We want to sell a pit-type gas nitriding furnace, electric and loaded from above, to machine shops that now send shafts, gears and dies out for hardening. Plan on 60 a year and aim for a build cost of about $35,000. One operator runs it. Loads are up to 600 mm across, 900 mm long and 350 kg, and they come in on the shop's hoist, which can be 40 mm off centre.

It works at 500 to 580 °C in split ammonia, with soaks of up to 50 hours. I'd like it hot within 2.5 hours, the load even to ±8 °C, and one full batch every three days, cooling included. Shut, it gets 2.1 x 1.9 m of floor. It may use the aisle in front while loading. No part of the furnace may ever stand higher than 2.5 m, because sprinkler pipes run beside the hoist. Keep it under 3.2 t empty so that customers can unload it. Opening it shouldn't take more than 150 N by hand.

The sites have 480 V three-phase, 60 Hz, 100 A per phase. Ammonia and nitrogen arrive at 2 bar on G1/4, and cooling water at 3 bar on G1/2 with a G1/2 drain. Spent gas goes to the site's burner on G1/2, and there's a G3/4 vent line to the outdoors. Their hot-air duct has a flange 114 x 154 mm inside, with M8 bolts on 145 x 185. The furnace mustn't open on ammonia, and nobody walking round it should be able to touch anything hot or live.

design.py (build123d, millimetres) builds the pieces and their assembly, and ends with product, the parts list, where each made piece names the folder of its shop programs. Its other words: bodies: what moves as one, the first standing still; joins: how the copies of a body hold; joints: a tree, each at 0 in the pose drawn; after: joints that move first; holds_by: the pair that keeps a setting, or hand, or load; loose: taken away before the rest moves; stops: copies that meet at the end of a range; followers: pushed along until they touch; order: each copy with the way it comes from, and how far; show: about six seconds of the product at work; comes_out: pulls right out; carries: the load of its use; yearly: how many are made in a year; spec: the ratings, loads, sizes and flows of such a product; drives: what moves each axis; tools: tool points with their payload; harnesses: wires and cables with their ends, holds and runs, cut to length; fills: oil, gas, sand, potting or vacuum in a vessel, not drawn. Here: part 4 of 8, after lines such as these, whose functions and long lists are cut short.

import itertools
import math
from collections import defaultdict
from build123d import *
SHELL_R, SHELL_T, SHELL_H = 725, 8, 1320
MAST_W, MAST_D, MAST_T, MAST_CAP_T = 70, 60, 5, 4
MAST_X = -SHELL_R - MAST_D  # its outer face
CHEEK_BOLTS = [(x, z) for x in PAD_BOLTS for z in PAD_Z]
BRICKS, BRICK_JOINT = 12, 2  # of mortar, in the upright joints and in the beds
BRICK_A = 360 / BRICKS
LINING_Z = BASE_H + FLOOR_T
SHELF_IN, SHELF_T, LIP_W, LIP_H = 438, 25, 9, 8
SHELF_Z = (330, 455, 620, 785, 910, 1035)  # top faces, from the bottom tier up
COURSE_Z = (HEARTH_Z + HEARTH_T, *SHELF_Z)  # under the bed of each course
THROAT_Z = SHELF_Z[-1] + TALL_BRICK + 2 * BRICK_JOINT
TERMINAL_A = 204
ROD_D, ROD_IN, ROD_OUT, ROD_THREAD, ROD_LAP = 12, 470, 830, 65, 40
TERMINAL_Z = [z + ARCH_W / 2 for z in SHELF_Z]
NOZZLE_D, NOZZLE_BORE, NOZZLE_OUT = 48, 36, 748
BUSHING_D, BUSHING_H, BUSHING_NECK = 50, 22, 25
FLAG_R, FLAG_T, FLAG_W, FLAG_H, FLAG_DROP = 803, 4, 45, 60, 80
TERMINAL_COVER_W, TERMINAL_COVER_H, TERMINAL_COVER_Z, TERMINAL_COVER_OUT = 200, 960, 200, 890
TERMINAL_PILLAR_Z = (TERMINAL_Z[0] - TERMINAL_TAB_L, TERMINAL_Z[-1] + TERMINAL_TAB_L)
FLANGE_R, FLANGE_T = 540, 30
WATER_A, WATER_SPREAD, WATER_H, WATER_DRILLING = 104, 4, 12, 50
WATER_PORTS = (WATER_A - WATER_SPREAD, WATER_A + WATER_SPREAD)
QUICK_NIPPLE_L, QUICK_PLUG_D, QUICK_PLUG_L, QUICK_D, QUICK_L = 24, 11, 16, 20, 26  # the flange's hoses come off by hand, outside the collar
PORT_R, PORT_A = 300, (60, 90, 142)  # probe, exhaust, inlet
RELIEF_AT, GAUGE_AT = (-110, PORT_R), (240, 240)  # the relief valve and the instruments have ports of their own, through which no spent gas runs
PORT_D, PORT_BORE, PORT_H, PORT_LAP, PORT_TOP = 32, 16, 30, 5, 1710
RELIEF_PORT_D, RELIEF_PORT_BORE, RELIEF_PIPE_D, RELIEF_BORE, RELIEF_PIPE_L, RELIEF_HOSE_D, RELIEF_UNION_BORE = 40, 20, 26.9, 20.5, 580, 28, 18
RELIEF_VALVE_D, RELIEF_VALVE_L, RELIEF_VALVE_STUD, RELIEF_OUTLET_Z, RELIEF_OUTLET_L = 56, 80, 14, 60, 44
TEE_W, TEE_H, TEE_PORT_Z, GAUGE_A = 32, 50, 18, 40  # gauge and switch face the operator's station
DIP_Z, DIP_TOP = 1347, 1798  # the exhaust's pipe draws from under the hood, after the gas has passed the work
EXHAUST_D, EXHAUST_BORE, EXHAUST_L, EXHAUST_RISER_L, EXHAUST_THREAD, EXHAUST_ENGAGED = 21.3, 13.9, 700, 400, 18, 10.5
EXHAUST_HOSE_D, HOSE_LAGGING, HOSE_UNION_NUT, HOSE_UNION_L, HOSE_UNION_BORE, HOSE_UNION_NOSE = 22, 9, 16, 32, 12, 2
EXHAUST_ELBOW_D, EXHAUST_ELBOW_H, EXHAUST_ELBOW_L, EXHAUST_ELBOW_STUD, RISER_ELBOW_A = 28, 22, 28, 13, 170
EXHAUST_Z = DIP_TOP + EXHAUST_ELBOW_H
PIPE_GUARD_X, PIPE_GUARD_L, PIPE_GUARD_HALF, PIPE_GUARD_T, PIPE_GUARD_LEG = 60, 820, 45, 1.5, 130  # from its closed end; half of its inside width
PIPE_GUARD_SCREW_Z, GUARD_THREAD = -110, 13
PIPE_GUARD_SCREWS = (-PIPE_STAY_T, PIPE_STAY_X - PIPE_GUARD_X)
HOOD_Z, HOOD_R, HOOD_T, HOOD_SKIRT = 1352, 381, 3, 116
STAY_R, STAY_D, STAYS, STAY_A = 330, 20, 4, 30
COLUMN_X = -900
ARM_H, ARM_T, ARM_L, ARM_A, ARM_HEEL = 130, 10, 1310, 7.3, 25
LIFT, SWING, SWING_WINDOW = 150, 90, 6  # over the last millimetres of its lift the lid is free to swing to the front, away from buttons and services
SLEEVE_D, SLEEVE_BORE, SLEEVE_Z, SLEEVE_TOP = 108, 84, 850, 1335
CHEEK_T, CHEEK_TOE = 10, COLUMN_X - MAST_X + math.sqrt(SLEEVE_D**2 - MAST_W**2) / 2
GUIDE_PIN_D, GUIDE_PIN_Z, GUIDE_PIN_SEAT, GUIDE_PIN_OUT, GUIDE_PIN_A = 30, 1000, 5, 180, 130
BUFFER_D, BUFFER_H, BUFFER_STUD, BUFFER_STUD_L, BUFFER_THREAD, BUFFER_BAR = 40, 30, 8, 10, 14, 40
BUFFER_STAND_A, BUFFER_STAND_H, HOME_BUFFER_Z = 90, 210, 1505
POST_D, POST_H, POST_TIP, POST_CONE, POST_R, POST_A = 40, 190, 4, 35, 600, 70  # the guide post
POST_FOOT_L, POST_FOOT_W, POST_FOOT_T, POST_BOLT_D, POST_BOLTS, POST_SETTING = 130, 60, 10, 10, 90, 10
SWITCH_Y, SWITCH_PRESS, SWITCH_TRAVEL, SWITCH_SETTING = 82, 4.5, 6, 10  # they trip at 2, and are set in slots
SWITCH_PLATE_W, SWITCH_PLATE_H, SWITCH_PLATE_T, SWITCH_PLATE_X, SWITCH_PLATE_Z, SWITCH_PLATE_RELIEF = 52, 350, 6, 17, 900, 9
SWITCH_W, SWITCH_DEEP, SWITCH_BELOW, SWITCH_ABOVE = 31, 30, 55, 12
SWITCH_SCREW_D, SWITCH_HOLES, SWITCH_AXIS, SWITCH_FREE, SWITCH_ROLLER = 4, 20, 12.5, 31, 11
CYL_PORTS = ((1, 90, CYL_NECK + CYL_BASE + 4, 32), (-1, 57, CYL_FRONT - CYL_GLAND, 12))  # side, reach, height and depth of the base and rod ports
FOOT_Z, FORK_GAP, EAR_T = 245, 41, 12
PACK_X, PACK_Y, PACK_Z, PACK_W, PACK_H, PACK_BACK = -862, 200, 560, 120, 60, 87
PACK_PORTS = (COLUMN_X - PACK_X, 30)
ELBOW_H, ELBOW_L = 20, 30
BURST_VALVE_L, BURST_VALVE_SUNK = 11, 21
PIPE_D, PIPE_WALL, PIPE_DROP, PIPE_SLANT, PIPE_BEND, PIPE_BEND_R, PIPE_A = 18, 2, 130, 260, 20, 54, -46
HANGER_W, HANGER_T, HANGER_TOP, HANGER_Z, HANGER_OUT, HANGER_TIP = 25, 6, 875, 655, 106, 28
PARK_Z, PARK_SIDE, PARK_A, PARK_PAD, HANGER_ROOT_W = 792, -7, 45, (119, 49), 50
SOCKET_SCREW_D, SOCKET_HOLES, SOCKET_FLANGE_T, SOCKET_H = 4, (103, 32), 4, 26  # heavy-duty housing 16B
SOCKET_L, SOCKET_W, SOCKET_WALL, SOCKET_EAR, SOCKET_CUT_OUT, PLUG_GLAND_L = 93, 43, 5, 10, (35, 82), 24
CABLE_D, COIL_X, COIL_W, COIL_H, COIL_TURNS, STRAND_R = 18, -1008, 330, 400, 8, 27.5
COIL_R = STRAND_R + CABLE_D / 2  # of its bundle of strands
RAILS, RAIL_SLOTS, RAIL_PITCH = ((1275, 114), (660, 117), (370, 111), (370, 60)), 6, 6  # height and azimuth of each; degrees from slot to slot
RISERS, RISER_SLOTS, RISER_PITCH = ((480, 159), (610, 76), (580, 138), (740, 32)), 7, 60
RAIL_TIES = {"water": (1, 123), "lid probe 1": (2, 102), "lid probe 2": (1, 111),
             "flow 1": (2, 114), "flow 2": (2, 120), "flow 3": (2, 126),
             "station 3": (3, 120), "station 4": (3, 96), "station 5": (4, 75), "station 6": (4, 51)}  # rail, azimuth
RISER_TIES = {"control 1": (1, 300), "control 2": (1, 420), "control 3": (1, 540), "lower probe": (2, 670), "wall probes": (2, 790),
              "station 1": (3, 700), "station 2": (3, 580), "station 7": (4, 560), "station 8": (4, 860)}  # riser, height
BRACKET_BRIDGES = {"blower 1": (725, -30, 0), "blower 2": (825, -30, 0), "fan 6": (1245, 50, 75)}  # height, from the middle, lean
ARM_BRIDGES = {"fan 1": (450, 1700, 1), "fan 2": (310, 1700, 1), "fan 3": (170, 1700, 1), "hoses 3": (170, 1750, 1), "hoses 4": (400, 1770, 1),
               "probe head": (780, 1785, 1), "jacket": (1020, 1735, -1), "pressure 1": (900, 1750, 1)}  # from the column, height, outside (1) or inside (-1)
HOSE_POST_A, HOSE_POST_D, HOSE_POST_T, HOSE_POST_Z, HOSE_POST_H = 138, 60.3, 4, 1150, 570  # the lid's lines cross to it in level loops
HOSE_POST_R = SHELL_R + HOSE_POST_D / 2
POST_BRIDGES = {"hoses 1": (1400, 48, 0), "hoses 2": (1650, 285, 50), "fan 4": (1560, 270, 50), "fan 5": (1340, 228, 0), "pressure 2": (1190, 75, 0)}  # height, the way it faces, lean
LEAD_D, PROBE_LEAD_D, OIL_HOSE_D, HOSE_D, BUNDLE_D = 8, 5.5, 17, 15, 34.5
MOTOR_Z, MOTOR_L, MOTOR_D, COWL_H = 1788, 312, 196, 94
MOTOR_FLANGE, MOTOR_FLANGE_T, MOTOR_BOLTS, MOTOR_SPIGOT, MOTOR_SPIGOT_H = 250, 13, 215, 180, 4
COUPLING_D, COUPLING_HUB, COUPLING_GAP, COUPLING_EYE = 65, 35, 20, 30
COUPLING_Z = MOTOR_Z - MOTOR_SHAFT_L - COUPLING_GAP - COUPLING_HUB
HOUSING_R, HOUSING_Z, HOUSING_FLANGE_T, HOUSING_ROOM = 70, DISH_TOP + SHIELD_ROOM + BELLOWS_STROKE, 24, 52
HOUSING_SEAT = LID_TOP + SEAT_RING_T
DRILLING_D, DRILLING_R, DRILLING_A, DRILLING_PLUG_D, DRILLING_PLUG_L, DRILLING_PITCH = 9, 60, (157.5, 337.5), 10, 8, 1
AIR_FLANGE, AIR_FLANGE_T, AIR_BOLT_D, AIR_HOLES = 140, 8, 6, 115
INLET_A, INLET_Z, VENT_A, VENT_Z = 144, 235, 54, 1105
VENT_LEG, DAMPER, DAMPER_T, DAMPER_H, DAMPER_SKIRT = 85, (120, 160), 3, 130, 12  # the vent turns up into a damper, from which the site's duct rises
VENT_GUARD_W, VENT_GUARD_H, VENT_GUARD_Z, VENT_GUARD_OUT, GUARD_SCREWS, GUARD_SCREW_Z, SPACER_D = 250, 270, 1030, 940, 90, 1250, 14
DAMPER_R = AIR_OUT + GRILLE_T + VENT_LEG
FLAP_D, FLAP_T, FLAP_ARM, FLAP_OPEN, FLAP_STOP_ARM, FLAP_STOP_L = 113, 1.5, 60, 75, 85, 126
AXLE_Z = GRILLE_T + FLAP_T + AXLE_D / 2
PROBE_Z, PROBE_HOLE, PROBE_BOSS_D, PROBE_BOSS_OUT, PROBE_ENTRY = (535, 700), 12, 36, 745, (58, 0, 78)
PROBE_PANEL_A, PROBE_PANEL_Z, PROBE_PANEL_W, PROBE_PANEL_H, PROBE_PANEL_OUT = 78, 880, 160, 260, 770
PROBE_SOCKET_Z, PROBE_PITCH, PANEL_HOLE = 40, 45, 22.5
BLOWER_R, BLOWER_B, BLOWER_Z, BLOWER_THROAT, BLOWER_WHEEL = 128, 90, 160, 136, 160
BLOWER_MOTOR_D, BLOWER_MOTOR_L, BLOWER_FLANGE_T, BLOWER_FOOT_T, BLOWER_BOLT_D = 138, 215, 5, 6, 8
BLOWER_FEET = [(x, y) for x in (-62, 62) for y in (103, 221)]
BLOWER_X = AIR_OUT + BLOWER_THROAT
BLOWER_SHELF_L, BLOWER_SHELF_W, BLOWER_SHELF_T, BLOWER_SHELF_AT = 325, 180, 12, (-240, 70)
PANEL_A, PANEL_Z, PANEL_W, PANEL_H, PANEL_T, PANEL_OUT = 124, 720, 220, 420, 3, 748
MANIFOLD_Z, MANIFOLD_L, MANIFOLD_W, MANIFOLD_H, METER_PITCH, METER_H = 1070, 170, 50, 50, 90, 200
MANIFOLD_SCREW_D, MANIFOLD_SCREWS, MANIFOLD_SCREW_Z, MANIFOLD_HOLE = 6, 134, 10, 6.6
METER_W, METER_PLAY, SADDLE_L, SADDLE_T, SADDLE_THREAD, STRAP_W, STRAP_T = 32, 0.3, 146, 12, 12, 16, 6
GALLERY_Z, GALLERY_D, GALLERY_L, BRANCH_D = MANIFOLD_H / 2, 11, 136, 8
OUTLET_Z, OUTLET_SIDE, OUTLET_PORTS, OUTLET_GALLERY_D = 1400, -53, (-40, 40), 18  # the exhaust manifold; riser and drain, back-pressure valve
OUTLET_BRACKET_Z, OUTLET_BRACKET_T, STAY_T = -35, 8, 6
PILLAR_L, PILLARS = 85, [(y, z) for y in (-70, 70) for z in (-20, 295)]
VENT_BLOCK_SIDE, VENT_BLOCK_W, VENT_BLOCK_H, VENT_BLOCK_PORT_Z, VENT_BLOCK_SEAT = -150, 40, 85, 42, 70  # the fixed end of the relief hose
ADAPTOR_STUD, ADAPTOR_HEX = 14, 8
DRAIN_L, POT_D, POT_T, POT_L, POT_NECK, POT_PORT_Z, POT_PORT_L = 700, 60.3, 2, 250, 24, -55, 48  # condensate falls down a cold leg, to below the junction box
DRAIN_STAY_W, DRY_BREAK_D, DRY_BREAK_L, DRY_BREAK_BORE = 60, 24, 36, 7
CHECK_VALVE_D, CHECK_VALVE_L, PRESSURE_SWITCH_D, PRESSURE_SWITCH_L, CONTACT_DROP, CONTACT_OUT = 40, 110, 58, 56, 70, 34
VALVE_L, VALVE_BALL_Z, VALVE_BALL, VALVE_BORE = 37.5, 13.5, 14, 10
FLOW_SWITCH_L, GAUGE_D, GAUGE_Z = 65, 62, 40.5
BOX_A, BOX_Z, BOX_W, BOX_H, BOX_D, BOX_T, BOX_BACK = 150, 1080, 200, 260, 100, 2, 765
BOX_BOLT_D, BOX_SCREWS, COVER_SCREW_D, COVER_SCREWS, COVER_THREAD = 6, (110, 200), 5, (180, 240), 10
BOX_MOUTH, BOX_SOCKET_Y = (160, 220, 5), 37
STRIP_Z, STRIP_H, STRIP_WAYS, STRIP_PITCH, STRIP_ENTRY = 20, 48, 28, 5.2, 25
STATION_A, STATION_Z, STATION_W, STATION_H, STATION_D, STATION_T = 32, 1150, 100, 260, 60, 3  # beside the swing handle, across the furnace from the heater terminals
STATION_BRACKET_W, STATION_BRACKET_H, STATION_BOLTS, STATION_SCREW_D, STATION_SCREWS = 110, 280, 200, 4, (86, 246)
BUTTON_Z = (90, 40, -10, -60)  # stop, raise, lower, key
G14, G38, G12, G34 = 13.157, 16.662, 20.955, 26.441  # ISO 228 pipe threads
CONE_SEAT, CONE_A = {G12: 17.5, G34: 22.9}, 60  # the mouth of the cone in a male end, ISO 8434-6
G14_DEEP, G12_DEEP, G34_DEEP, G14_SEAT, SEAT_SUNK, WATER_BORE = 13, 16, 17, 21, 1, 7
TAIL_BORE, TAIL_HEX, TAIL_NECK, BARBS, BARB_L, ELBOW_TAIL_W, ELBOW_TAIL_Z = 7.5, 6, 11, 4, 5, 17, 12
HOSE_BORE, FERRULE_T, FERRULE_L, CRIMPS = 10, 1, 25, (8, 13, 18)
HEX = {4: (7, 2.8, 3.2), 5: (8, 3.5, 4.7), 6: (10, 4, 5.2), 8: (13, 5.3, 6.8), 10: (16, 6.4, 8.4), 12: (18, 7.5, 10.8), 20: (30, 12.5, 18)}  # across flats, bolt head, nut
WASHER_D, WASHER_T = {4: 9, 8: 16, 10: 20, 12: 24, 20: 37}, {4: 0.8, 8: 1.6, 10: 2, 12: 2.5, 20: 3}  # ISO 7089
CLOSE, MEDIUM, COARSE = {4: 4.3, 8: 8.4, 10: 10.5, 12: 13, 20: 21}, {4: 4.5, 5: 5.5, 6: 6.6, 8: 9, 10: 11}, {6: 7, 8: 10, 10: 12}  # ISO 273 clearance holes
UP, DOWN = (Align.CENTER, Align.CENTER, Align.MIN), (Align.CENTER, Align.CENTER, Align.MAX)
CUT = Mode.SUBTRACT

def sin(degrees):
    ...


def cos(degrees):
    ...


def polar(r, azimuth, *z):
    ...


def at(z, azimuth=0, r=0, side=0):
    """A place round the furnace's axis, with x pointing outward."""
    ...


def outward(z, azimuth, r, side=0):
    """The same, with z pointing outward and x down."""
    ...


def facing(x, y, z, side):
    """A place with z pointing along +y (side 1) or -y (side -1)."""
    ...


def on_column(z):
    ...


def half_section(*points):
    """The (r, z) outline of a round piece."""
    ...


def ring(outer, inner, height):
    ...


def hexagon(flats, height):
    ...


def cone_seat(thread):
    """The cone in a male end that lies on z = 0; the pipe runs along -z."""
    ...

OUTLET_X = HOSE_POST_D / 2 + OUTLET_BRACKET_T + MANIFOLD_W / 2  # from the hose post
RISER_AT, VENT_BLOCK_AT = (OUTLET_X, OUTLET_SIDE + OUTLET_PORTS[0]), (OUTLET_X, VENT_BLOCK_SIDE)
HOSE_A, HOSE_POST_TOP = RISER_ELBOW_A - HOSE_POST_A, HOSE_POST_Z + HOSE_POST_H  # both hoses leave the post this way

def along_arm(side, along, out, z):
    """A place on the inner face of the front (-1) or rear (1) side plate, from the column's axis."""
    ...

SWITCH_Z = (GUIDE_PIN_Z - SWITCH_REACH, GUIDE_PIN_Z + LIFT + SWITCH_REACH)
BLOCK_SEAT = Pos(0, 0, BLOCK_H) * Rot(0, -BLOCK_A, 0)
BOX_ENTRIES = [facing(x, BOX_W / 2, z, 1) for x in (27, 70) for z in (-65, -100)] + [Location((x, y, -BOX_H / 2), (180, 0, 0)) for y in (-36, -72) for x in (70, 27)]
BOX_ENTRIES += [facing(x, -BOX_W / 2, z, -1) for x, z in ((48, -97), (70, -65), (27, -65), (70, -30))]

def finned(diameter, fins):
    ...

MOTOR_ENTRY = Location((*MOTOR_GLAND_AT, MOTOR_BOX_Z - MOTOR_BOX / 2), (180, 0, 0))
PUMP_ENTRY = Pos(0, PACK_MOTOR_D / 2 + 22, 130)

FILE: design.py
def make_oil_elbow():
    """A G3/8 stud along -z; the outlet points along +x."""
    with BuildPart() as elbow:
        Cylinder(G38 / 2, 11, align=DOWN)
        add(hexagon(22, 6))
        Cylinder(9.5, ELBOW_H + 10, align=UP)
        with Locations(outward(ELBOW_H, 0, ELBOW_L)):
            Cylinder(9, ELBOW_L, align=DOWN)
            with Locations((0, 0, -14)):
                add(hexagon(24, 14), rotation=(0, 0, 30))
            Cylinder(PIPE_D / 2, 10, align=DOWN, mode=CUT)
            Cylinder(3.5, ELBOW_L, align=DOWN, mode=CUT)
        with Locations((0, 0, ELBOW_H + 5)):
            Cylinder(5, 2 * ELBOW_H, align=DOWN, mode=CUT)
    return elbow.part


def make_burst_valve():  # in the cylinder's base port; its disc shuts if the hose bursts, so that the lid cannot drop
    with BuildPart() as valve:
        Cylinder(G38 / 2, BURST_VALVE_L, align=DOWN)
        with PolarLocations(4.2, 6):
            Hole(1.5)
        Cylinder(1.5, BURST_VALVE_L + 2, align=DOWN)
        Cylinder(2.5, 7, align=UP)  # spring and setting nuts
        with Locations((0, 0, -BURST_VALVE_L - 1)):
            Cylinder(6, 1, align=DOWN)
    return valve.part


def make_exhaust_elbow():
    """A G1/2 stud with a cone seat along -z; the socket points along +x."""
    with BuildPart() as elbow:
        Cylinder(G12 / 2, EXHAUST_ELBOW_STUD, align=DOWN)
        Cylinder(EXHAUST_ELBOW_D / 2 - 2, EXHAUST_ELBOW_H, align=UP)
        with Locations(outward(EXHAUST_ELBOW_H, 0, 0)):
            Sphere(EXHAUST_ELBOW_D / 2 - 1)
            Cylinder(EXHAUST_ELBOW_D / 2, EXHAUST_ELBOW_L, align=UP)
        with Locations(outward(EXHAUST_ELBOW_H, 0, EXHAUST_ELBOW_L)):
            CounterBoreHole(PORT_BORE / 2, G12 / 2, 14, EXHAUST_ELBOW_L + 4)
        Cylinder(EXHAUST_BORE / 2, 2 * EXHAUST_ELBOW_H, mode=CUT)
        with Locations((0, 0, -EXHAUST_ELBOW_STUD)):
            add(cone_seat(G12), rotation=(180, 0, 0), mode=CUT)
    return elbow.part


def make_pipe_union():
    with BuildPart() as union:
        add(hexagon(24, 36))
        Cylinder(PIPE_D / 2, 10, align=UP, mode=CUT)
        Hole(3.5)
    return union.part


def barbed_stem(hose, neck):
    with BuildPart() as stem:
        Cylinder(hose / 2, neck, align=UP)
        with Locations(*[(0, 0, neck + BARB_L * barb) for barb in range(BARBS)]):
            Cone(hose / 2 + 0.6, hose / 2 - 0.1, BARB_L, align=UP)
    return stem.part


def make_hose_tail(thread, length, flats):
    with BuildPart() as tail:
        Cylinder(thread / 2, length, align=DOWN)
        add(hexagon(flats, TAIL_HEX))
        add(barbed_stem(HOSE_BORE, TAIL_NECK))
        Hole(TAIL_BORE / 2)
    return tail.part


def hose_union(thread, flats, hose, bore):
    """The welded end of a metal hose; the mouth of its swivel nut lies on z = 0, and the nut draws its nose into the cone seat."""
    seat, flare = CONE_SEAT[thread] / 2, HOSE_UNION_NOSE * sin(CONE_A / 2) / cos(CONE_A / 2)
    with BuildPart() as union:
        add(hexagon(flats, HOSE_UNION_NUT))
        Cylinder(hose / 2 + 1, HOSE_UNION_L, align=UP)
        Cylinder(thread / 2, EXHAUST_ENGAGED + HOSE_UNION_NOSE, align=UP, mode=CUT)
        with Locations((0, 0, EXHAUST_ENGAGED)):
            Cone(seat - flare, seat + flare, 2 * HOSE_UNION_NOSE)
        Hole(bore / 2)
    return union.part


def make_hose_union():
    return hose_union(G12, 27, EXHAUST_HOSE_D, HOSE_UNION_BORE)


def make_relief_union():
    return hose_union(G34, 32, RELIEF_HOSE_D, RELIEF_UNION_BORE)


def make_hose_adaptor():
    """A G3/4 stud along -z; the one along +z has a cone seat."""
    with BuildPart() as adaptor:
        Cylinder(G34 / 2, ADAPTOR_STUD, align=DOWN)
        add(hexagon(32, ADAPTOR_HEX))
        Cylinder(G34 / 2, ADAPTOR_HEX + ADAPTOR_STUD, align=UP)
        Hole(RELIEF_UNION_BORE / 2)
        with Locations((0, 0, ADAPTOR_HEX + ADAPTOR_STUD)):
            add(cone_seat(G34), mode=CUT)
    return adaptor.part


def make_cleaning_plug():
    with BuildPart() as plug:
        Cylinder(G12 / 2, 14, align=DOWN)
        Cylinder(13, 4, align=UP)
        add(hexagon(19, 12))
    return plug.part


POT_PORTS = (Pos(0, 0, 0), outward(POT_PORT_Z, 0, POT_PORT_L), Location((0, 0, -POT_L), (180, 0, 0)))  # inlet, sample, drain


def make_condensate_pot():
    with BuildPart() as pot:
        with Locations((0, 0, -POT_L / 2)):
            Cylinder(POT_D / 2, POT_L - 2 * POT_NECK)
        fillet(pot.edges().filter_by(GeomType.CIRCLE), 2 * POT_T)
        with Locations(*POT_PORTS):
            Cylinder(PORT_D / 2, POT_NECK, align=DOWN)
            CounterBoreHole(PORT_BORE / 2, G12 / 2, G12_DEEP, POT_NECK + 2 * POT_T)
        with Locations((0, 0, -POT_L / 2)):
            Cylinder(POT_D / 2 - POT_T, POT_L - 2 * POT_NECK - 4 * POT_T, mode=CUT)
    return pot.part


def make_dry_break():  # it is shut until a hose's plug is pushed in; drawn open
    with BuildPart() as coupling:
        Cylinder(DRY_BREAK_D / 2, DRY_BREAK_L, align=UP)
        chamfer(coupling.edges().sort_by(Axis.Z)[-1], 2)
        add(hexagon(25, 8))
        Cylinder(G12 / 2, 10, align=DOWN)
        Hole(DRY_BREAK_BORE / 2)
        with Locations((0, 0, DRY_BREAK_L)):
            Cylinder(QUICK_PLUG_D / 2, QUICK_PLUG_L, align=DOWN, mode=CUT)
    return coupling.part


TEE_PORTS = (Pos(0, 0, TEE_H), outward(TEE_PORT_Z, 0, TEE_W / 2))  # gauge, switch


def make_gauge_tee():
    """A G1/2 stud along -z, and two G1/4 ports."""
    with BuildPart() as tee:
        Box(TEE_W, TEE_W, TEE_H, align=UP)
        chamfer(tee.edges().filter_by(Axis.Z), 2)
        Cylinder(G12 / 2, 12, align=DOWN)
        Hole(BRANCH_D / 2 + 1)
        with Locations(*TEE_PORTS):
            Cylinder(G14 / 2, G14_DEEP, align=DOWN, mode=CUT)
    return tee.part


def ball_track():
    """Where a quick coupling's balls lie in the groove of its plug; z = 0 is the socket's mouth."""
    return Pos(0, 0, 4) * ring(QUICK_PLUG_D / 2 + 1, QUICK_PLUG_D / 2 - 0.8, 3)


def make_water_nipple():
    """A G1/4 stud along -z, and the plug of a quick coupling."""
    with BuildPart() as nipple:
        Cylinder(G14 / 2, 8, align=DOWN)
        add(hexagon(17, QUICK_NIPPLE_L))
        Cylinder(QUICK_PLUG_D / 2, QUICK_NIPPLE_L + QUICK_PLUG_L, align=UP)
        with Locations((0, 0, QUICK_NIPPLE_L)):
            add(ball_track(), mode=CUT)
        Hole(TAIL_BORE / 2)
    return nipple.part


def make_water_coupling():  # its balls are drawn as one ring, and its O-ring not at all
    with BuildPart() as coupling:
        Cylinder(QUICK_D / 2, QUICK_L, align=DOWN)
        chamfer(coupling.edges().filter_by(GeomType.CIRCLE), 1)
        add(hexagon(17, TAIL_HEX))
        add(barbed_stem(HOSE_BORE, TAIL_NECK))
        with Locations((0, 0, -QUICK_L)):
            Cylinder(QUICK_PLUG_D / 2, QUICK_PLUG_L, align=UP, mode=CUT)
            add(ball_track())
        Hole(TAIL_BORE / 2)
    return coupling.part


def make_elbow_tail():
    """A G1/4 stud along -z; the barb for a 10 mm hose points along +x."""
    with BuildPart() as elbow:
        Cylinder(G14 / 2, 8, align=DOWN)
        Box(ELBOW_TAIL_W, ELBOW_TAIL_W, 22, align=UP)
        with Locations((0, 0, 16)):
            Cylinder(3.5, 30, align=DOWN, mode=CUT)
        with Locations(outward(ELBOW_TAIL_Z, 0, 0)):
            Cylinder(3.5, 10, align=UP, mode=CUT)
            with Locations((0, 0, ELBOW_TAIL_W / 2)):
                add(make_hose_tail(G14, 1, 14))
    return elbow.part


def make_hose_ferrule():  # closed with a hand crimper; it squeezes the hose into the barbs
    with BuildPart() as ferrule:
        Cylinder(HOSE_D / 2 + FERRULE_T, FERRULE_L, align=UP)
        fillet(ferrule.edges().sort_by(Axis.Z)[0], FERRULE_T)
        with Locations((0, 0, FERRULE_L)):
            CounterBoreHole(HOSE_BORE / 2, HOSE_D / 2, FERRULE_L - FERRULE_T)
        with Locations(*[(0, 0, z) for z in CRIMPS]):
            add(ring(HOSE_D, (HOSE_D + FERRULE_T) / 2, 2), mode=CUT)
    return ferrule.part


def make_grease_nipple():
    with BuildPart() as nipple:
        Cylinder(5, 5.5, align=DOWN)
        add(hexagon(11, 3))
        revolve(half_section((0, 3), (3, 3), (2.45, 4.4), (2.45, 5.8), (3.25, 6.8), (3.25, 7.9), (1.6, 10.5), (0, 10.5)), Axis.Z)
    return nipple.part


def make_swing_buffer():
    """A rubber buffer with a stud along -z."""
    with BuildPart() as buffer:
        Cylinder(BUFFER_D / 2, BUFFER_H, align=UP)
        fillet(buffer.edges().sort_by(Axis.Z)[-1], 3)
        Cylinder(BUFFER_STUD / 2, BUFFER_STUD_L, align=DOWN)
    return buffer.part


def make_switch_body():
    with BuildPart() as body:
        with BuildSketch():
            with Locations((0, (SWITCH_ABOVE - SWITCH_BELOW) / 2)):
                RectangleRounded(SWITCH_W, SWITCH_BELOW + SWITCH_ABOVE, 2)
            with GridLocations(SWITCH_HOLES, 1, 2, 1):
                Circle(2.15, mode=CUT)
        extrude(amount=SWITCH_DEEP)
        with Locations(facing(0, -SWITCH_BELOW, SWITCH_DEEP / 2, -1)):
            Cylinder(10, 9, align=DOWN, mode=CUT)  # M20x1.5 cable entry
        with Locations(facing(0, SWITCH_ABOVE, SWITCH_AXIS, 1)):
            Cylinder(4.1, 14, align=DOWN, mode=CUT)
    return body.part


def make_switch_plunger():
    with BuildPart() as plunger:
        with Locations(facing(0, SWITCH_ABOVE - 8, SWITCH_AXIS, 1)):
            Cylinder(4, 20, align=UP)
        with Locations((0, SWITCH_FREE - SWITCH_ROLLER / 2, SWITCH_AXIS)):
            Cylinder(SWITCH_ROLLER / 2, 4, rotation=(0, 90, 0))  # the head is turned so that the pin rolls off as the lid swings
    return plunger.part


def make_cable_gland():
    with BuildPart() as gland:
        Cylinder(11.5, 24, align=UP)
        fillet(gland.edges().sort_by(Axis.Z)[-1], 4)
        Cylinder(10, 7, align=DOWN)
        with Locations((0, 0, 0), (0, 0, 9)):
            add(hexagon(24, 6))
        Hole(5)
    return gland.part


def make_gland_nut():
    with BuildPart() as nut:
        add(hexagon(24, 4))
        Hole(10)
    return nut.part


def make_thermocouple():
    with BuildPart() as probe:
        with Locations((0, 0, 110)):
            Cylinder(36, 50, align=DOWN)
        fillet(probe.edges().sort_by(Axis.Z)[-1], 10)
        Cylinder(6, 60, align=UP)
        add(hexagon(27, 11))
        Cylinder(G12 / 2, 14, align=DOWN)
        Cylinder(4, 300, align=DOWN)
        with Locations(outward(PROBE_ENTRY[2], 0, 0)):  # cable gland
            Cylinder(12, PROBE_ENTRY[0], align=UP)
    return probe.part


def make_probe_socket():
    with BuildPart() as socket:
        Cylinder(14, 5, align=UP)
        chamfer(socket.edges().sort_by(Axis.Z)[-1], 1)
        Cylinder(11, 22, align=DOWN)
        for side, d in ((-1, 4), (1, 4.8)):  # the two pins of a standard thermocouple plug, ASTM E1129
            with Locations((0, side * 5.55, 5)):
                Cylinder(d / 2, 16, align=DOWN, mode=CUT)
    return socket.part

def make_blower_scroll():
    """The wheel's axis is y; it blows along -x."""
    duct, foot = INLET_Z - BLOWER_Z, BLOWER_SHELF_T - BLOWER_Z
    with BuildPart() as scroll:
        with Locations((-BLOWER_THROAT, 0, duct)):
            Box(BLOWER_FLANGE_T, AIR_FLANGE, AIR_FLANGE, align=(Align.MIN, Align.CENTER, Align.CENTER))
        for wall, mode in ((0, Mode.ADD), (3, CUT)):
            with BuildSketch(Plane.XZ):
                Circle(BLOWER_R - 8 - wall)
                with Locations((-BLOWER_THROAT / 2, duct)):
                    Rectangle(BLOWER_THROAT, BLOWER_B - 4 - 2 * wall)
            extrude(amount=BLOWER_B / 2 - wall, both=True, mode=mode)
        with Locations(outward(duct, 0, -BLOWER_THROAT)), GridLocations(AIR_HOLES, AIR_HOLES, 2, 2):
            Cylinder(COARSE[AIR_BOLT_D] / 2, 2 * BLOWER_FLANGE_T, mode=CUT)
        with BuildSketch(Plane.XZ.offset(BLOWER_B / 2)):  # guarded inlet
            for slot in range(60, 10, -9):
                Circle(slot + 3)
                Circle(slot - 3, mode=CUT)
            with PolarLocations(0, 2, 45, 180):
                Rectangle(BLOWER_WHEEL, 4, mode=CUT)
        extrude(amount=-3, mode=CUT)
        with Locations(facing(0, BLOWER_B / 2, 0, 1)):
            Cylinder(12, 8, mode=CUT)
        with Locations((0, 162, foot)):  # the motor's stand
            Box(154, 148, BLOWER_FOOT_T, align=UP)
        with Locations((0, BLOWER_B / 2, foot)):
            Box(60, 160, -foot - BLOWER_MOTOR_D / 2, align=(Align.CENTER, Align.MIN, Align.MIN))
        with Locations(*[(x, y, foot) for x, y in BLOWER_FEET]):
            Cylinder(COARSE[BLOWER_BOLT_D] / 2, 2 * BLOWER_FOOT_T, mode=CUT)
    return scroll.part


BLOWER_ENTRY = facing(0, -BLOWER_MOTOR_D / 2 - 40, 80, -1)


def make_blower_motor():
    with BuildPart() as motor:
        extrude(finned(BLOWER_MOTOR_D, 24), 0.75 * BLOWER_MOTOR_L)
        Cylinder(BLOWER_MOTOR_D / 2, 15, align=UP)
        with Locations((0, 0, BLOWER_MOTOR_L)):
            Cylinder(BLOWER_MOTOR_D / 2, 0.3 * BLOWER_MOTOR_L, align=DOWN)
        fillet(motor.edges().sort_by(Axis.Z)[-1], 10)
        with Locations((0, -BLOWER_MOTOR_D / 2 - 10, 80)):
            Box(80, 60, 80)  # terminal box
        with Locations(BLOWER_ENTRY):
            Cylinder(10, 9, align=DOWN, mode=CUT)  # M20x1.5 cable entry
        Cylinder(7.05, 50, align=UP, mode=CUT)
    return motor.part


def make_blower_wheel():
    with BuildPart() as wheel:
        with Locations((0, 0, 32)):
            Cylinder(BLOWER_WHEEL / 2, 3, align=UP)
            Cylinder(7, 62, align=UP)
        with PolarLocations(BLOWER_WHEEL / 2 - 10, 16):
            Box(18, 1.5, 64)
        with Locations((0, 0, -34)):
            add(ring(BLOWER_WHEEL / 2, BLOWER_WHEEL / 2 - 20, 2))
    return wheel.part


def meter_body():
    """It hangs by its G1/4 outlet; its window faces +x."""
    with BuildPart() as meter:
        Box(METER_W, METER_W, METER_H, align=DOWN)
        with Locations((16, 0, -25)):
            Box(20, 22, METER_H - 80, align=DOWN, mode=CUT)
        Cylinder(10, METER_H, align=DOWN)  # the measuring tube
        Cylinder(G14 / 2, 11, align=UP)
        with Locations((0, 0, -METER_H)):
            Cylinder(G14 / 2, 13, align=UP, mode=CUT)
        Hole(4)
    return meter.part


def make_flowmeter():
    with BuildPart() as meter:
        add(meter_body())
        with Locations(outward(30 - METER_H, 0, 16)):  # the needle valve's knob
            Cylinder(5, 12, align=UP)
            with Locations((0, 0, 12)):
                Cylinder(11, 14, align=UP)
    return meter.part


def make_purge_meter():  # it has no needle to shut; its orifice isn't drawn
    with BuildPart() as meter:
        add(meter_body())
        with Locations(facing(0, METER_W / 2, -CONTACT_DROP, 1)):  # the limit contact
            Box(20, 40, CONTACT_OUT - METER_W / 2, align=UP)
    return meter.part


def make_gas_valve():
    with BuildPart() as valve:
        Box(30, 30, 55, align=DOWN)
        Cylinder(G14 / 2, 11, align=UP)
        with Locations(outward(-28, 0, 15)):
            Cylinder(7, 55, align=UP)
            with Locations((0, 0, 6)):
                Box(36, 32, 42, align=UP)  # coil
        with Locations((0, 0, -55)):
            Cylinder(G14 / 2, 13, align=UP, mode=CUT)  # G1/4 port for the supply
        Hole(3)
    return valve.part


def make_ball_valve_body():
    """A G1/2 stud along -z; the stem points along +x."""
    with BuildPart() as body:
        Cylinder(G12 / 2, 10.5, align=DOWN)
        Cylinder(12, VALVE_L, align=UP)
        add(hexagon(25, 5))
        with Locations((0, 0, VALVE_L)):
            add(hexagon(25, 13), rotation=(180, 0, 0))
            Cylinder(G12 / 2, 11, align=DOWN, mode=CUT)
        with Locations(outward(VALVE_BALL_Z, 0, 0)):
            Cylinder(5, 18.6, align=UP)
            Cylinder(2.6, 18.6, align=UP, mode=CUT)
            Sphere(VALVE_BALL / 2 + 0.15, mode=CUT)
        Hole(VALVE_BORE / 2)
    return body.part


def make_ball_valve_handle():
    with BuildPart() as handle:
        Sphere(VALVE_BALL / 2)
        Cylinder(2.5, 20, align=UP)
        Cylinder(VALVE_BORE / 2, VALVE_L, rotation=(0, 90, 0), mode=CUT)
        with BuildSketch(Plane.XY.offset(18.9)):
            Circle(5)
            SlotOverall(26, 5.5)
        extrude(amount=11.1)
    return handle.part


def make_flow_switch():
    """It hangs by its G1/2 inlet; the reed contact's case points along +x."""
    with BuildPart() as switch:
        Cylinder(G12 / 2, 12, align=UP)
        add(hexagon(30, FLOW_SWITCH_L), rotation=(180, 0, 30))
        with Locations((15, 0, -FLOW_SWITCH_L / 2)):
            Box(24, 17, 45, align=(Align.MIN, Align.CENTER, Align.CENTER))
        with Locations((0, 0, -FLOW_SWITCH_L)):
            Cylinder(G12 / 2, G12_DEEP, align=UP, mode=CUT)  # G1/2 port for the drain
        Hole(VALVE_BORE / 2)
    return switch.part


RELIEF_OUTLET = outward(RELIEF_OUTLET_Z, 0, RELIEF_OUTLET_L)


def make_relief_valve():  # it opens at two thirds of the pressure that would lift the lid; drawn shut
    """A G3/4 stud along -z; the outlet points along +x."""
    with BuildPart() as valve:
        with Locations((0, 0, RELIEF_VALVE_L)):
            Cylinder(RELIEF_VALVE_D / 2, RELIEF_VALVE_L - 12, align=DOWN)
        chamfer(valve.edges().filter_by(GeomType.CIRCLE), 1.5)
        add(hexagon(36, 16))
        Cylinder(G34 / 2, RELIEF_VALVE_STUD, align=DOWN)
        Cylinder(RELIEF_PORT_BORE / 2, RELIEF_OUTLET_Z, mode=CUT)
        with Locations(RELIEF_OUTLET):
            Cylinder(17, RELIEF_OUTLET_L, align=DOWN)
            CounterBoreHole(RELIEF_PORT_BORE / 2, G34 / 2, G34_DEEP, RELIEF_OUTLET_L)
    return valve.part


def make_check_valve():  # holds the retort over the air's pressure, and lets neither air nor flame back; drawn open
    """A G1/2 stud along -z, and on top a G1/2 port for the line to the burner."""
    with BuildPart() as valve:
        with Locations((0, 0, CHECK_VALVE_L / 2)):
            Cylinder(CHECK_VALVE_D / 2, CHECK_VALVE_L - 24)
        chamfer(valve.edges().filter_by(GeomType.CIRCLE), 3)
        add(hexagon(27, CHECK_VALVE_L))
        Cylinder(G12 / 2, 12, align=DOWN)
        with Locations((0, 0, CHECK_VALVE_L)):
            Cylinder(G12 / 2, G12_DEEP, align=DOWN, mode=CUT)
        Hole(EXHAUST_BORE / 2)
    return valve.part


def make_pressure_switch():
    """A G1/4 stud along -z."""
    with BuildPart() as switch:
        with Locations((0, 0, PRESSURE_SWITCH_L)):
            Cylinder(PRESSURE_SWITCH_D / 2, PRESSURE_SWITCH_L - 16, align=DOWN)
        fillet(switch.edges().filter_by(GeomType.CIRCLE), 3)
        add(hexagon(19, 20))
        Cylinder(G14 / 2, 11, align=DOWN)
        Cylinder(2, 11, align=DOWN, mode=CUT)
    return switch.part


def make_gauge_case():
    """A G1/4 stud along -z; the dial faces +x."""
    with BuildPart() as case:
        with Locations(outward(GAUGE_Z, 0, -9.5)):
            Cylinder(GAUGE_D / 2, 27.5, align=UP)
        fillet(case.edges().filter_by(GeomType.CIRCLE), 1.5)
        Box(14, 14, GAUGE_Z, align=UP)
        Cylinder(G14 / 2, 11, align=DOWN)
        Cylinder(1.25, 11, align=DOWN, mode=CUT)
        with Locations(outward(GAUGE_Z, 0, 13)):
            Cylinder(GAUGE_D / 2 - 2.5, 5, align=UP, mode=CUT)
    return case.part


def make_gauge_dial():
    with BuildPart() as dial:
        with BuildSketch(Plane.YZ):
            Circle(GAUGE_D / 2 - 2.6)
            with PolarLocations(0.37 * GAUGE_D, 21, -45, 270, endpoint=True):
                Rectangle(4, 0.7, mode=CUT)
        extrude(amount=0.5)
    return dial.part


def make_gauge_pointer():
    with BuildPart() as pointer:
        with BuildSketch(Plane.YZ):
            Circle(3)
            Polygon((-1.5, -8), (1.5, -8), (0.3, 22), (-0.3, 22), align=None, rotation=135)
        extrude(amount=0.5)
    return pointer.part


def make_din_rail():
    with BuildPart() as rail:
        with BuildSketch(Plane.XZ):
            Polygon((0, 0), (0, 13.5), (6.5, 13.5), (6.5, 17.5), (7.5, 17.5), (7.5, 12.5), (1, 12.5), (1, 0), align=None)
            mirror(about=Plane.XZ)
        extrude(amount=80, both=True)
    return rail.part


def make_terminal_strip():
    length = math.ceil(STRIP_WAYS * STRIP_PITCH)
    with BuildPart() as strip:
        with Locations((2, 0, 0)):
            Box(37, length, STRIP_H, align=(Align.MIN, Align.CENTER, Align.CENTER))
            Box(4.4, length, 32, align=(Align.MIN, Align.CENTER, Align.CENTER), mode=CUT)
        with Locations((6.95, 0, 0)):
            Box(1.1, length, 35.2, mode=CUT)
        with Locations(*[(STRIP_ENTRY, 0, side * STRIP_H / 2) for side in (-1, 1)]), GridLocations(1, STRIP_PITCH, 1, STRIP_WAYS):
            Box(8, 3, 16, mode=CUT)
    return strip.part


def make_button(head, height):
    with BuildPart() as button:
        Cylinder(14.5, 10, align=UP)
        Cylinder(9, height, align=UP)
        with Locations((0, 0, height)):
            Cylinder(head / 2, height / 2.5, align=DOWN)
        fillet(button.edges().sort_by(Axis.Z)[-1], height / 6)
        Cylinder(11, BOX_T, align=DOWN)
        with Locations((0, 0, -BOX_T)):
            Cylinder(11, 42, align=DOWN)
    return button.part


def make_key_switch():
    with BuildPart() as switch:
        add(make_button(22, 14))
        with BuildSketch(Plane.XZ):  # the key
            with Locations((0, 23)):
                Circle(11)
        extrude(amount=1, both=True)
    return switch.part


STATION_ENTRY = Location((STATION_D / 2, 0, -STATION_H / 2), (180, 0, 0))


def make_station_box():
    """Its back lies on x = 0."""
    with BuildPart() as box:
        with BuildSketch(Plane.YZ):
            RectangleRounded(STATION_W, STATION_H, 2 * STATION_T)
        extrude(amount=STATION_D)
        with BuildSketch(Plane.YZ.offset(STATION_T)):
            Rectangle(STATION_W - 2 * STATION_T, STATION_H - 2 * STATION_T)
            with GridLocations(*STATION_SCREWS, 2, 2):
                Circle(1.5 * STATION_SCREW_D, mode=CUT)  # pillars for the cover's screws
        extrude(amount=STATION_D, mode=CUT)
        with BuildSketch(Plane.YZ.offset(STATION_D)):
            with GridLocations(*STATION_SCREWS, 2, 2):
                Circle(STATION_SCREW_D / 2)
        extrude(amount=-COVER_THREAD, mode=CUT)
        with BuildSketch(Plane.YZ):
            with GridLocations(1, STATION_BOLTS, 1, 2):
                Circle(MEDIUM[BOX_BOLT_D] / 2)
        extrude(amount=STATION_T, mode=CUT)
        with Locations(STATION_ENTRY):
            Cylinder(10.25, 3 * STATION_T, mode=CUT)  # for an M20 gland
    return box.part


def make_station_cover():  # its moulded-in gasket isn't drawn
    with BuildPart() as cover:
        with BuildSketch(Plane.YZ):
            RectangleRounded(STATION_W, STATION_H, 2 * STATION_T)
            with GridLocations(*STATION_SCREWS, 2, 2):
                Circle(MEDIUM[STATION_SCREW_D] / 2, mode=CUT)
            with Locations(*[(0, z) for z in BUTTON_Z]):
                Circle(PANEL_HOLE / 2, mode=CUT)
        extrude(amount=STATION_T)
    return cover.part


def make_ring_nut():
    return ring(14.5, 11, 8)


def make_socket():
    """A heavy-duty bulkhead housing, size 16B; its flange lies on z = 0."""
    with BuildPart() as socket:
        with BuildSketch():
            RectangleRounded(SOCKET_L + 2 * SOCKET_EAR, SOCKET_W, 4)
            with GridLocations(*SOCKET_HOLES, 2, 2):
                Circle(MEDIUM[SOCKET_SCREW_D] / 2, mode=CUT)
        extrude(amount=SOCKET_FLANGE_T)
        with BuildSketch():
            RectangleRounded(SOCKET_L, SOCKET_W, 5)
        extrude(amount=SOCKET_H)
        with Locations((0, 0, SOCKET_H)):
            Box(SOCKET_L - 2 * SOCKET_WALL, SOCKET_W - 2 * SOCKET_WALL, 12, align=DOWN, mode=CUT)
    return socket.part


SIDE_ENTRY, TOP_ENTRY = outward(34, 0, SOCKET_L / 2 - 3.5), Pos(0, 0, 55)


def make_plug(entry):
    with BuildPart() as plug:
        with BuildSketch():
            RectangleRounded(SOCKET_L, SOCKET_W, 5)
        extrude(amount=56, taper=3)
        fillet(plug.edges().group_by(Axis.Z)[-1], 1.5)
        Box(SOCKET_L - 2 * SOCKET_WALL, SOCKET_W - 2 * SOCKET_WALL, 12, align=DOWN)
        with Locations(entry):
            add(hexagon(30, 10))
            Cylinder(14, PLUG_GLAND_L, align=UP)  # M25 gland
    return plug.part


def make_coil_band(width):
    with BuildPart() as band:
        Cylinder(COIL_R + 1.5, width)
        Hole(COIL_R)
    return band.part


# ---------------------------------------------------------------- where things stand

NOTCH_A = TERMINAL_A - BRICK_A / 2
# Each course of the wall from the bottom up: its plain brick, and the special ones by azimuth
COURSES = [("Tall brick", {INLET_A: "Air brick"}),
           ("Low brick", {TERMINAL_A: "Low terminal brick"}),
           ("Tall brick", {TERMINAL_A: "Tall terminal brick", VENT_A: "Probe brick"}),
           ("Tall brick", {TERMINAL_A: "Tall terminal brick", VENT_A: "Probe brick"}),
           ("Low brick", {TERMINAL_A: "Low terminal brick"}),
           ("Low brick", {TERMINAL_A: "Low terminal brick"}),
           ("Tall brick", {TERMINAL_A: "Tall terminal brick", VENT_A: "Air brick"})]
AZIMUTHS = [(TERMINAL_A + k * BRICK_A) % 360 for k in range(BRICKS)]
WALL = [[(special.get(azimuth, plain), at(z + BRICK_JOINT, azimuth)) for azimuth in AZIMUTHS] for z, (plain, special) in zip(COURSE_Z, COURSES)]
SHELVES = [[("Shelf tile" if k else "Notched tile", at(z, azimuth - BRICK_A / 2)) for k, azimuth in enumerate(AZIMUTHS)] for z in SHELF_Z]
BED_Z = (COURSE_Z[0], *[z - SHELF_T - BRICK_JOINT for z in SHELF_Z], THROAT_Z - BRICK_JOINT)  # on the hearth, and on each course
SPECIAL_STAVES = {TERMINAL_A: "Terminal stave", INLET_A: "Inlet stave", INLET_A + BRICK_A: "Closing stave", VENT_A: "Vent stave"}
STAVES = [[(SPECIAL_STAVES.get(azimuth, "Backing stave"), at(LINING_Z, azimuth)) for azimuth in AZIMUTHS]]


def laid(rows, kind):
    return [place for row in rows for name, place in row if name == kind]


def copies(piece, places):
    return [place * piece for place in places]


def terminals(*radii):
    return [outward(z, TERMINAL_A, r) for r in radii for z in TERMINAL_Z]


def circle(z, r, count, start=0):
    return [at(z, start + k * 360 / count, r) for k in range(count)]


def on_coil(turn):
    """A place in the middle of the coiled control cable's strands, with z along them."""
    across, up = sin(360 * turn), cos(360 * turn)
    lean = math.degrees(math.atan2(COIL_H * across, COIL_W * up))
    return Pos(COIL_X, -across * COIL_W / 2, HANGER_Z + COIL_R + (up - 1) * COIL_H / 2) * Rot(90 + lean, 0, 0)


def on_hose_post(z, azimuth):
    return Pos(polar(HOSE_POST_R, HOSE_POST_A)) * outward(z, azimuth, HOSE_POST_D / 2)


def on_washers(d, seats):
    return [seat * Pos(0, 0, WASHER_T[d]) for seat in seats]


def corners(width, height):
    return [(a * width / 2, b * height / 2) for a in (-1, 1) for b in (-1, 1)]


FLIP = Rot(0, 180, 0)
TERMINAL_WASHERS = (NOZZLE_OUT + BUSHING_H, FLAG_R - WASHER_T[ROD_D], FLAG_R + FLAG_T)
TERMINAL_NUTS = (TERMINAL_WASHERS[0] + WASHER_T[ROD_D], TERMINAL_WASHERS[1] - HEX[ROD_D][2], TERMINAL_WASHERS[2] + WASHER_T[ROD_D])
TERMINAL_SEATS = [outward(z, TERMINAL_A, TERMINAL_COVER_OUT) for z in TERMINAL_PILLAR_Z]  # of the cover's bolts
CHEEK_SEATS = [facing(x, side * (MAST_W / 2 + CHEEK_T), z, side) for side in (-1, 1) for x, z in CHEEK_BOLTS]
HOOD_SEATS = [place * FLIP for place in circle(HOOD_Z, STAY_R, STAYS, STAY_A)]
MOTOR_SEATS = circle(MOTOR_Z + MOTOR_FLANGE_T, MOTOR_BOLTS / 2, 4, 45)
BLOWER_SEATS = [at(BLOWER_SHELF_T + BLOWER_FOOT_T, INLET_A, BLOWER_X + x, y) for x, y in BLOWER_FEET]
HOSE_POST = at(0, HOSE_POST_A, HOSE_POST_R)
OUTLET = HOSE_POST * Pos(OUTLET_X, OUTLET_SIDE, OUTLET_Z)
MANIFOLDS = [*[at(MANIFOLD_Z, azimuth, PANEL_OUT + MANIFOLD_W / 2) for azimuth in (PANEL_A, WATER_A)], OUTLET]
MANIFOLD_SEATS = [place * outward(MANIFOLD_SCREW_Z, 0, MANIFOLD_W / 2, side * MANIFOLD_SCREWS / 2) for place in MANIFOLDS for side in (-1, 1)]
BOX_SEATS = [outward(BOX_Z + z, BOX_A, BOX_BACK + BOX_T, y) for y, z in corners(*BOX_SCREWS)]
STATION = at(STATION_Z, STATION_A, PANEL_OUT)
STATION_SEATS = [STATION * outward(side * STATION_BOLTS / 2, 0, STATION_T) for side in (-1, 1)]
BUTTONS = [STATION * outward(z, 0, STATION_D + STATION_T) for z in BUTTON_Z]
AIR_WAYS = ((INLET_Z, INLET_A), (VENT_Z, VENT_A))
BLOWER = at(BLOWER_Z, INLET_A, BLOWER_X)
SLOTTED = on_column(0) * Rot(0, 0, GUIDE_PIN_A - 90)  # of sleeve and shaft: the guide pin points along y
SWITCHES = [SLOTTED * Location(Plane((-SWITCH_PLATE_X, SWITCH_Y, z), x_dir=(0, way, 0), z_dir=(1, 0, 0))) for z, way in zip(SWITCH_Z, (1, -1))]
BUFFER_BLOCK = facing(MAST_X + MAST_D / 2, MAST_W / 2, GUIDE_PIN_Z + LIFT, 1)
BUFFERS = [at(HOME_BUFFER_Z, BUFFER_STAND_A, FLANGE_R + BUFFER_H) * outward(0, 180, 0), BUFFER_BLOCK * BLOCK_SEAT]
POST_SEATS = [at(SHELL_H + POST_FOOT_T, POST_A, POST_R, side * POST_BOLTS / 2) for side in (-1, 1)]
SWITCH_SEATS = [place * Pos(side * SWITCH_HOLES / 2, 0, -SWITCH_PLATE_T) * FLIP for place in SWITCHES for side in (-1, 1)]  # behind the plate
ELBOWS = [Location(Plane((COLUMN_X, side * reach, FOOT_Z + z), x_dir=(0, 0, side), z_dir=(0, side, 0))) for side, reach, z, _ in CYL_PORTS]
ELBOWS += [Location(Plane((PACK_X + x, PACK_Y - PACK_W / 2, PACK_Z + PACK_H / 2), x_dir=(0, 0, -1), z_dir=(0, -1, 0))) for x in PACK_PORTS]
PIPE = Pos((ELBOWS[1] * Pos(ELBOW_L - 10, 0, ELBOW_H)).position) * Rot(0, 0, PIPE_A)
UNION = PIPE * Pos(PIPE_BEND_R, 0, -PIPE_DROP) * Rot(0, 180 - PIPE_BEND, 0) * Pos(PIPE_BEND_R, 0, PIPE_SLANT - 10)
SOCKETS = [on_column(0) * outward(PARK_Z, 180, SLEEVE_D / 2 + HANGER_T, PARK_SIDE) * Rot(0, 0, PARK_A), at(BOX_Z - BOX_H / 2, BOX_A, BOX_BACK + BOX_D / 2, BOX_SOCKET_Y) * Rot(180, 0, 90)]
COUPLING = [at(COUPLING_Z), at(COUPLING_Z + 2 * COUPLING_HUB + COUPLING_GAP) * FLIP]
METER_R = PANEL_OUT + MANIFOLD_W / 2
BOX_FRONT = BOX_BACK + BOX_D + BOX_T
MOTOR_GLAND = at(MOTOR_Z) * MOTOR_ENTRY
BOX = at(BOX_Z, BOX_A, BOX_BACK)
PUMP_GLAND = Pos(PACK_X, PACK_Y, PACK_Z + PACK_H) * PUMP_ENTRY
BLOWER_GLAND = BLOWER * facing(0, BLOWER_B / 2, 0, 1) * BLOWER_ENTRY
ENTRIES = [*[BOX * place for place in BOX_ENTRIES], STATION * STATION_ENTRY]
GLANDS = [MOTOR_GLAND, *[place * facing(0, -SWITCH_BELOW, SWITCH_DEEP / 2, -1) for place in SWITCHES], PUMP_GLAND, BLOWER_GLAND, *ENTRIES]
GAS_VALVES = [at(MANIFOLD_Z - METER_H, PANEL_A, METER_R, side * METER_PITCH / 2) for side in (-1, 1)]
MANIFOLD_TAIL = at(MANIFOLD_Z, PANEL_A, METER_R) * facing(0, MANIFOLD_L / 2, GALLERY_Z, 1) * Rot(0, 0, -90)
BRIDGES = {**{name: outward(z, BOX_A, BOX_BACK, side) * Rot(0, 0, lean) for name, (z, side, lean) in BRACKET_BRIDGES.items()},
           **{name: along_arm(1, along, max(0, side * ARM_T), z) * facing(0, 0, 0, side) for name, (along, z, side) in ARM_BRIDGES.items()},
           **{name: on_hose_post(z, azimuth) * Rot(0, 0, lean) for name, (z, azimuth, lean) in POST_BRIDGES.items()}}
TIES = {**{name: (f"Tie bridge-{k}", place) for k, (name, place) in enumerate(BRIDGES.items(), 1)},
        **{name: (f"Cable rail-{k}", outward(RAILS[k - 1][0], azimuth, SHELL_R) * Rot(0, 0, 90)) for name, (k, azimuth) in RAIL_TIES.items()},
        **{name: (f"Cable riser-{k}", outward(z, RISERS[k - 1][1], SHELL_R)) for name, (k, z) in RISER_TIES.items()}}
DAMPER_SEAT = at(VENT_Z + VENT_LEG, VENT_A, DAMPER_R)
FLAP = DAMPER_SEAT * Pos(0, -FLAP_ARM, AXLE_Z)
GUARD_SEATS = [outward(GUARD_SCREW_Z, VENT_A, VENT_GUARD_OUT, side * GUARD_SCREWS / 2) for side in (-1, 1)]
PROBES = [at(PORT_TOP, PORT_A[0], PORT_R) * Rot(0, 0, 135), *[outward(z, VENT_A, PROBE_BOSS_OUT) * Rot(0, 0, turn) for z, turn in zip(PROBE_Z, (120, 90))]]
PROBE_SOCKETS = [outward(PROBE_PANEL_Z + PROBE_SOCKET_Z, PROBE_PANEL_A, PROBE_PANEL_OUT, side * PROBE_PITCH) for side in (1, 0, -1)]
RISER_PORT, CHECK_VALVE = (OUTLET * Pos(0, y, MANIFOLD_H) for y in OUTLET_PORTS)
DRAIN = OUTLET * Pos(0, OUTLET_PORTS[0], EXHAUST_ENGAGED - DRAIN_L)
POT = DRAIN * Pos(0, 0, EXHAUST_ENGAGED)
PILLAR_SEATS = [OUTLET * outward(z, 0, -MANIFOLD_W / 2, y) for y, z in PILLARS]
GAUGE_TEE = Pos(*GAUGE_AT, 0) * at(PORT_TOP, GAUGE_A)
GAUGE, PRESSURE_SWITCH = GAUGE_TEE * TEE_PORTS[0], GAUGE_TEE * TEE_PORTS[1] * Rot(0, 0, 90)
RELIEF_VALVE = Pos(*RELIEF_AT, 0) * at(PORT_TOP, 180)
RELIEF_PIPE = RELIEF_VALVE * RELIEF_OUTLET * Pos(0, 0, -EXHAUST_ENGAGED)
VENT_BLOCK = HOSE_POST * Pos(*VENT_BLOCK_AT, 0) * at(HOSE_POST_TOP + STAY_T, HOSE_A)
ADAPTOR = VENT_BLOCK * outward(VENT_BLOCK_PORT_Z, 0, VENT_BLOCK_W / 2)
RELIEF_UNIONS = [RELIEF_PIPE * Pos(0, 0, RELIEF_PIPE_L - EXHAUST_ENGAGED), ADAPTOR * Pos(0, 0, ADAPTOR_HEX + ADAPTOR_STUD - EXHAUST_ENGAGED)]
PIPE_GUARD = Pos(PIPE_GUARD_X, PORT_R, EXHAUST_Z)
GUARD_SEATS += [seat * Pos(0, 0, PILLAR_L + PANEL_T) for seat in PILLAR_SEATS]
GUARD_SEATS += [PIPE_GUARD * facing(x, side * (PIPE_GUARD_HALF + PIPE_GUARD_T), PIPE_GUARD_SCREW_Z, side) for side in (-1, 1) for x in PIPE_GUARD_SCREWS]
WATER_IN, WATER_OUT = (at(MANIFOLD_Z, WATER_A, METER_R, side * METER_PITCH / 2) for side in (1, -1))
ELBOW_SOCKET = outward(EXHAUST_ELBOW_H, 0, EXHAUST_ELBOW_L - EXHAUST_ENGAGED)  # where a pipe ends in an exhaust elbow
EXHAUST_RISER = RISER_PORT * Pos(0, 0, -EXHAUST_ENGAGED)
EXHAUST_ELBOWS = [at(DIP_TOP, PORT_A[1], PORT_R) * Rot(0, 0, 90), EXHAUST_RISER * at(EXHAUST_RISER_L, HOSE_A + 180) * FLIP * ELBOW_SOCKET.inverse()]
EXHAUST = EXHAUST_ELBOWS[0] * ELBOW_SOCKET
HOSE_UNIONS = [EXHAUST * Pos(0, 0, EXHAUST_L - EXHAUST_ENGAGED), EXHAUST_ELBOWS[1] * FLIP * Pos(0, 0, EXHAUST_ELBOW_STUD - EXHAUST_ENGAGED)]
BALL_VALVES = {"sample": POT * POT_PORTS[1] * Rot(0, 0, 180), "water": WATER_IN * Rot(180, 0, 0), "drain": POT * POT_PORTS[2]}
WATER_NIPPLES = [outward(SHELL_H + WATER_H, azimuth, FLANGE_R - SEAT_SUNK) for azimuth in WATER_PORTS]
WATER_TAILS = [*[place * Pos(0, 0, QUICK_NIPPLE_L + QUICK_L) for place in WATER_NIPPLES],
               *[outward(HOUSING_SEAT + HOUSING_FLANGE_T / 2, azimuth, MOTOR_FLANGE / 2 - SEAT_SUNK) for azimuth in DRILLING_A],
               *[place * Pos(0, 0, MANIFOLD_H) for place in (WATER_IN, WATER_OUT)]]
INLET_TAIL = at(PORT_TOP, PORT_A[2], PORT_R)
WATER_ENDS = {"flange out": "Water coupling-1", "flange in": "Water coupling-2", "jacket in": "Water tail-1", "jacket out": "Water tail-2", "supply": "Water tail-3", "drain": "Water tail-4"}
HOSE_TAILS = {**{name: (tail, place) for (name, tail), place in zip(WATER_ENDS.items(), WATER_TAILS)},
              "gas": ("Manifold tail-1", MANIFOLD_TAIL * outward(ELBOW_TAIL_Z, 0, ELBOW_TAIL_W / 2)), "lid": ("Inlet tail-1", INLET_TAIL)}
FERRULES = {name: (f"Hose ferrule-{k}", place * Pos(0, 0, TAIL_HEX)) for k, (name, (_, place)) in enumerate(HOSE_TAILS.items(), 1)}
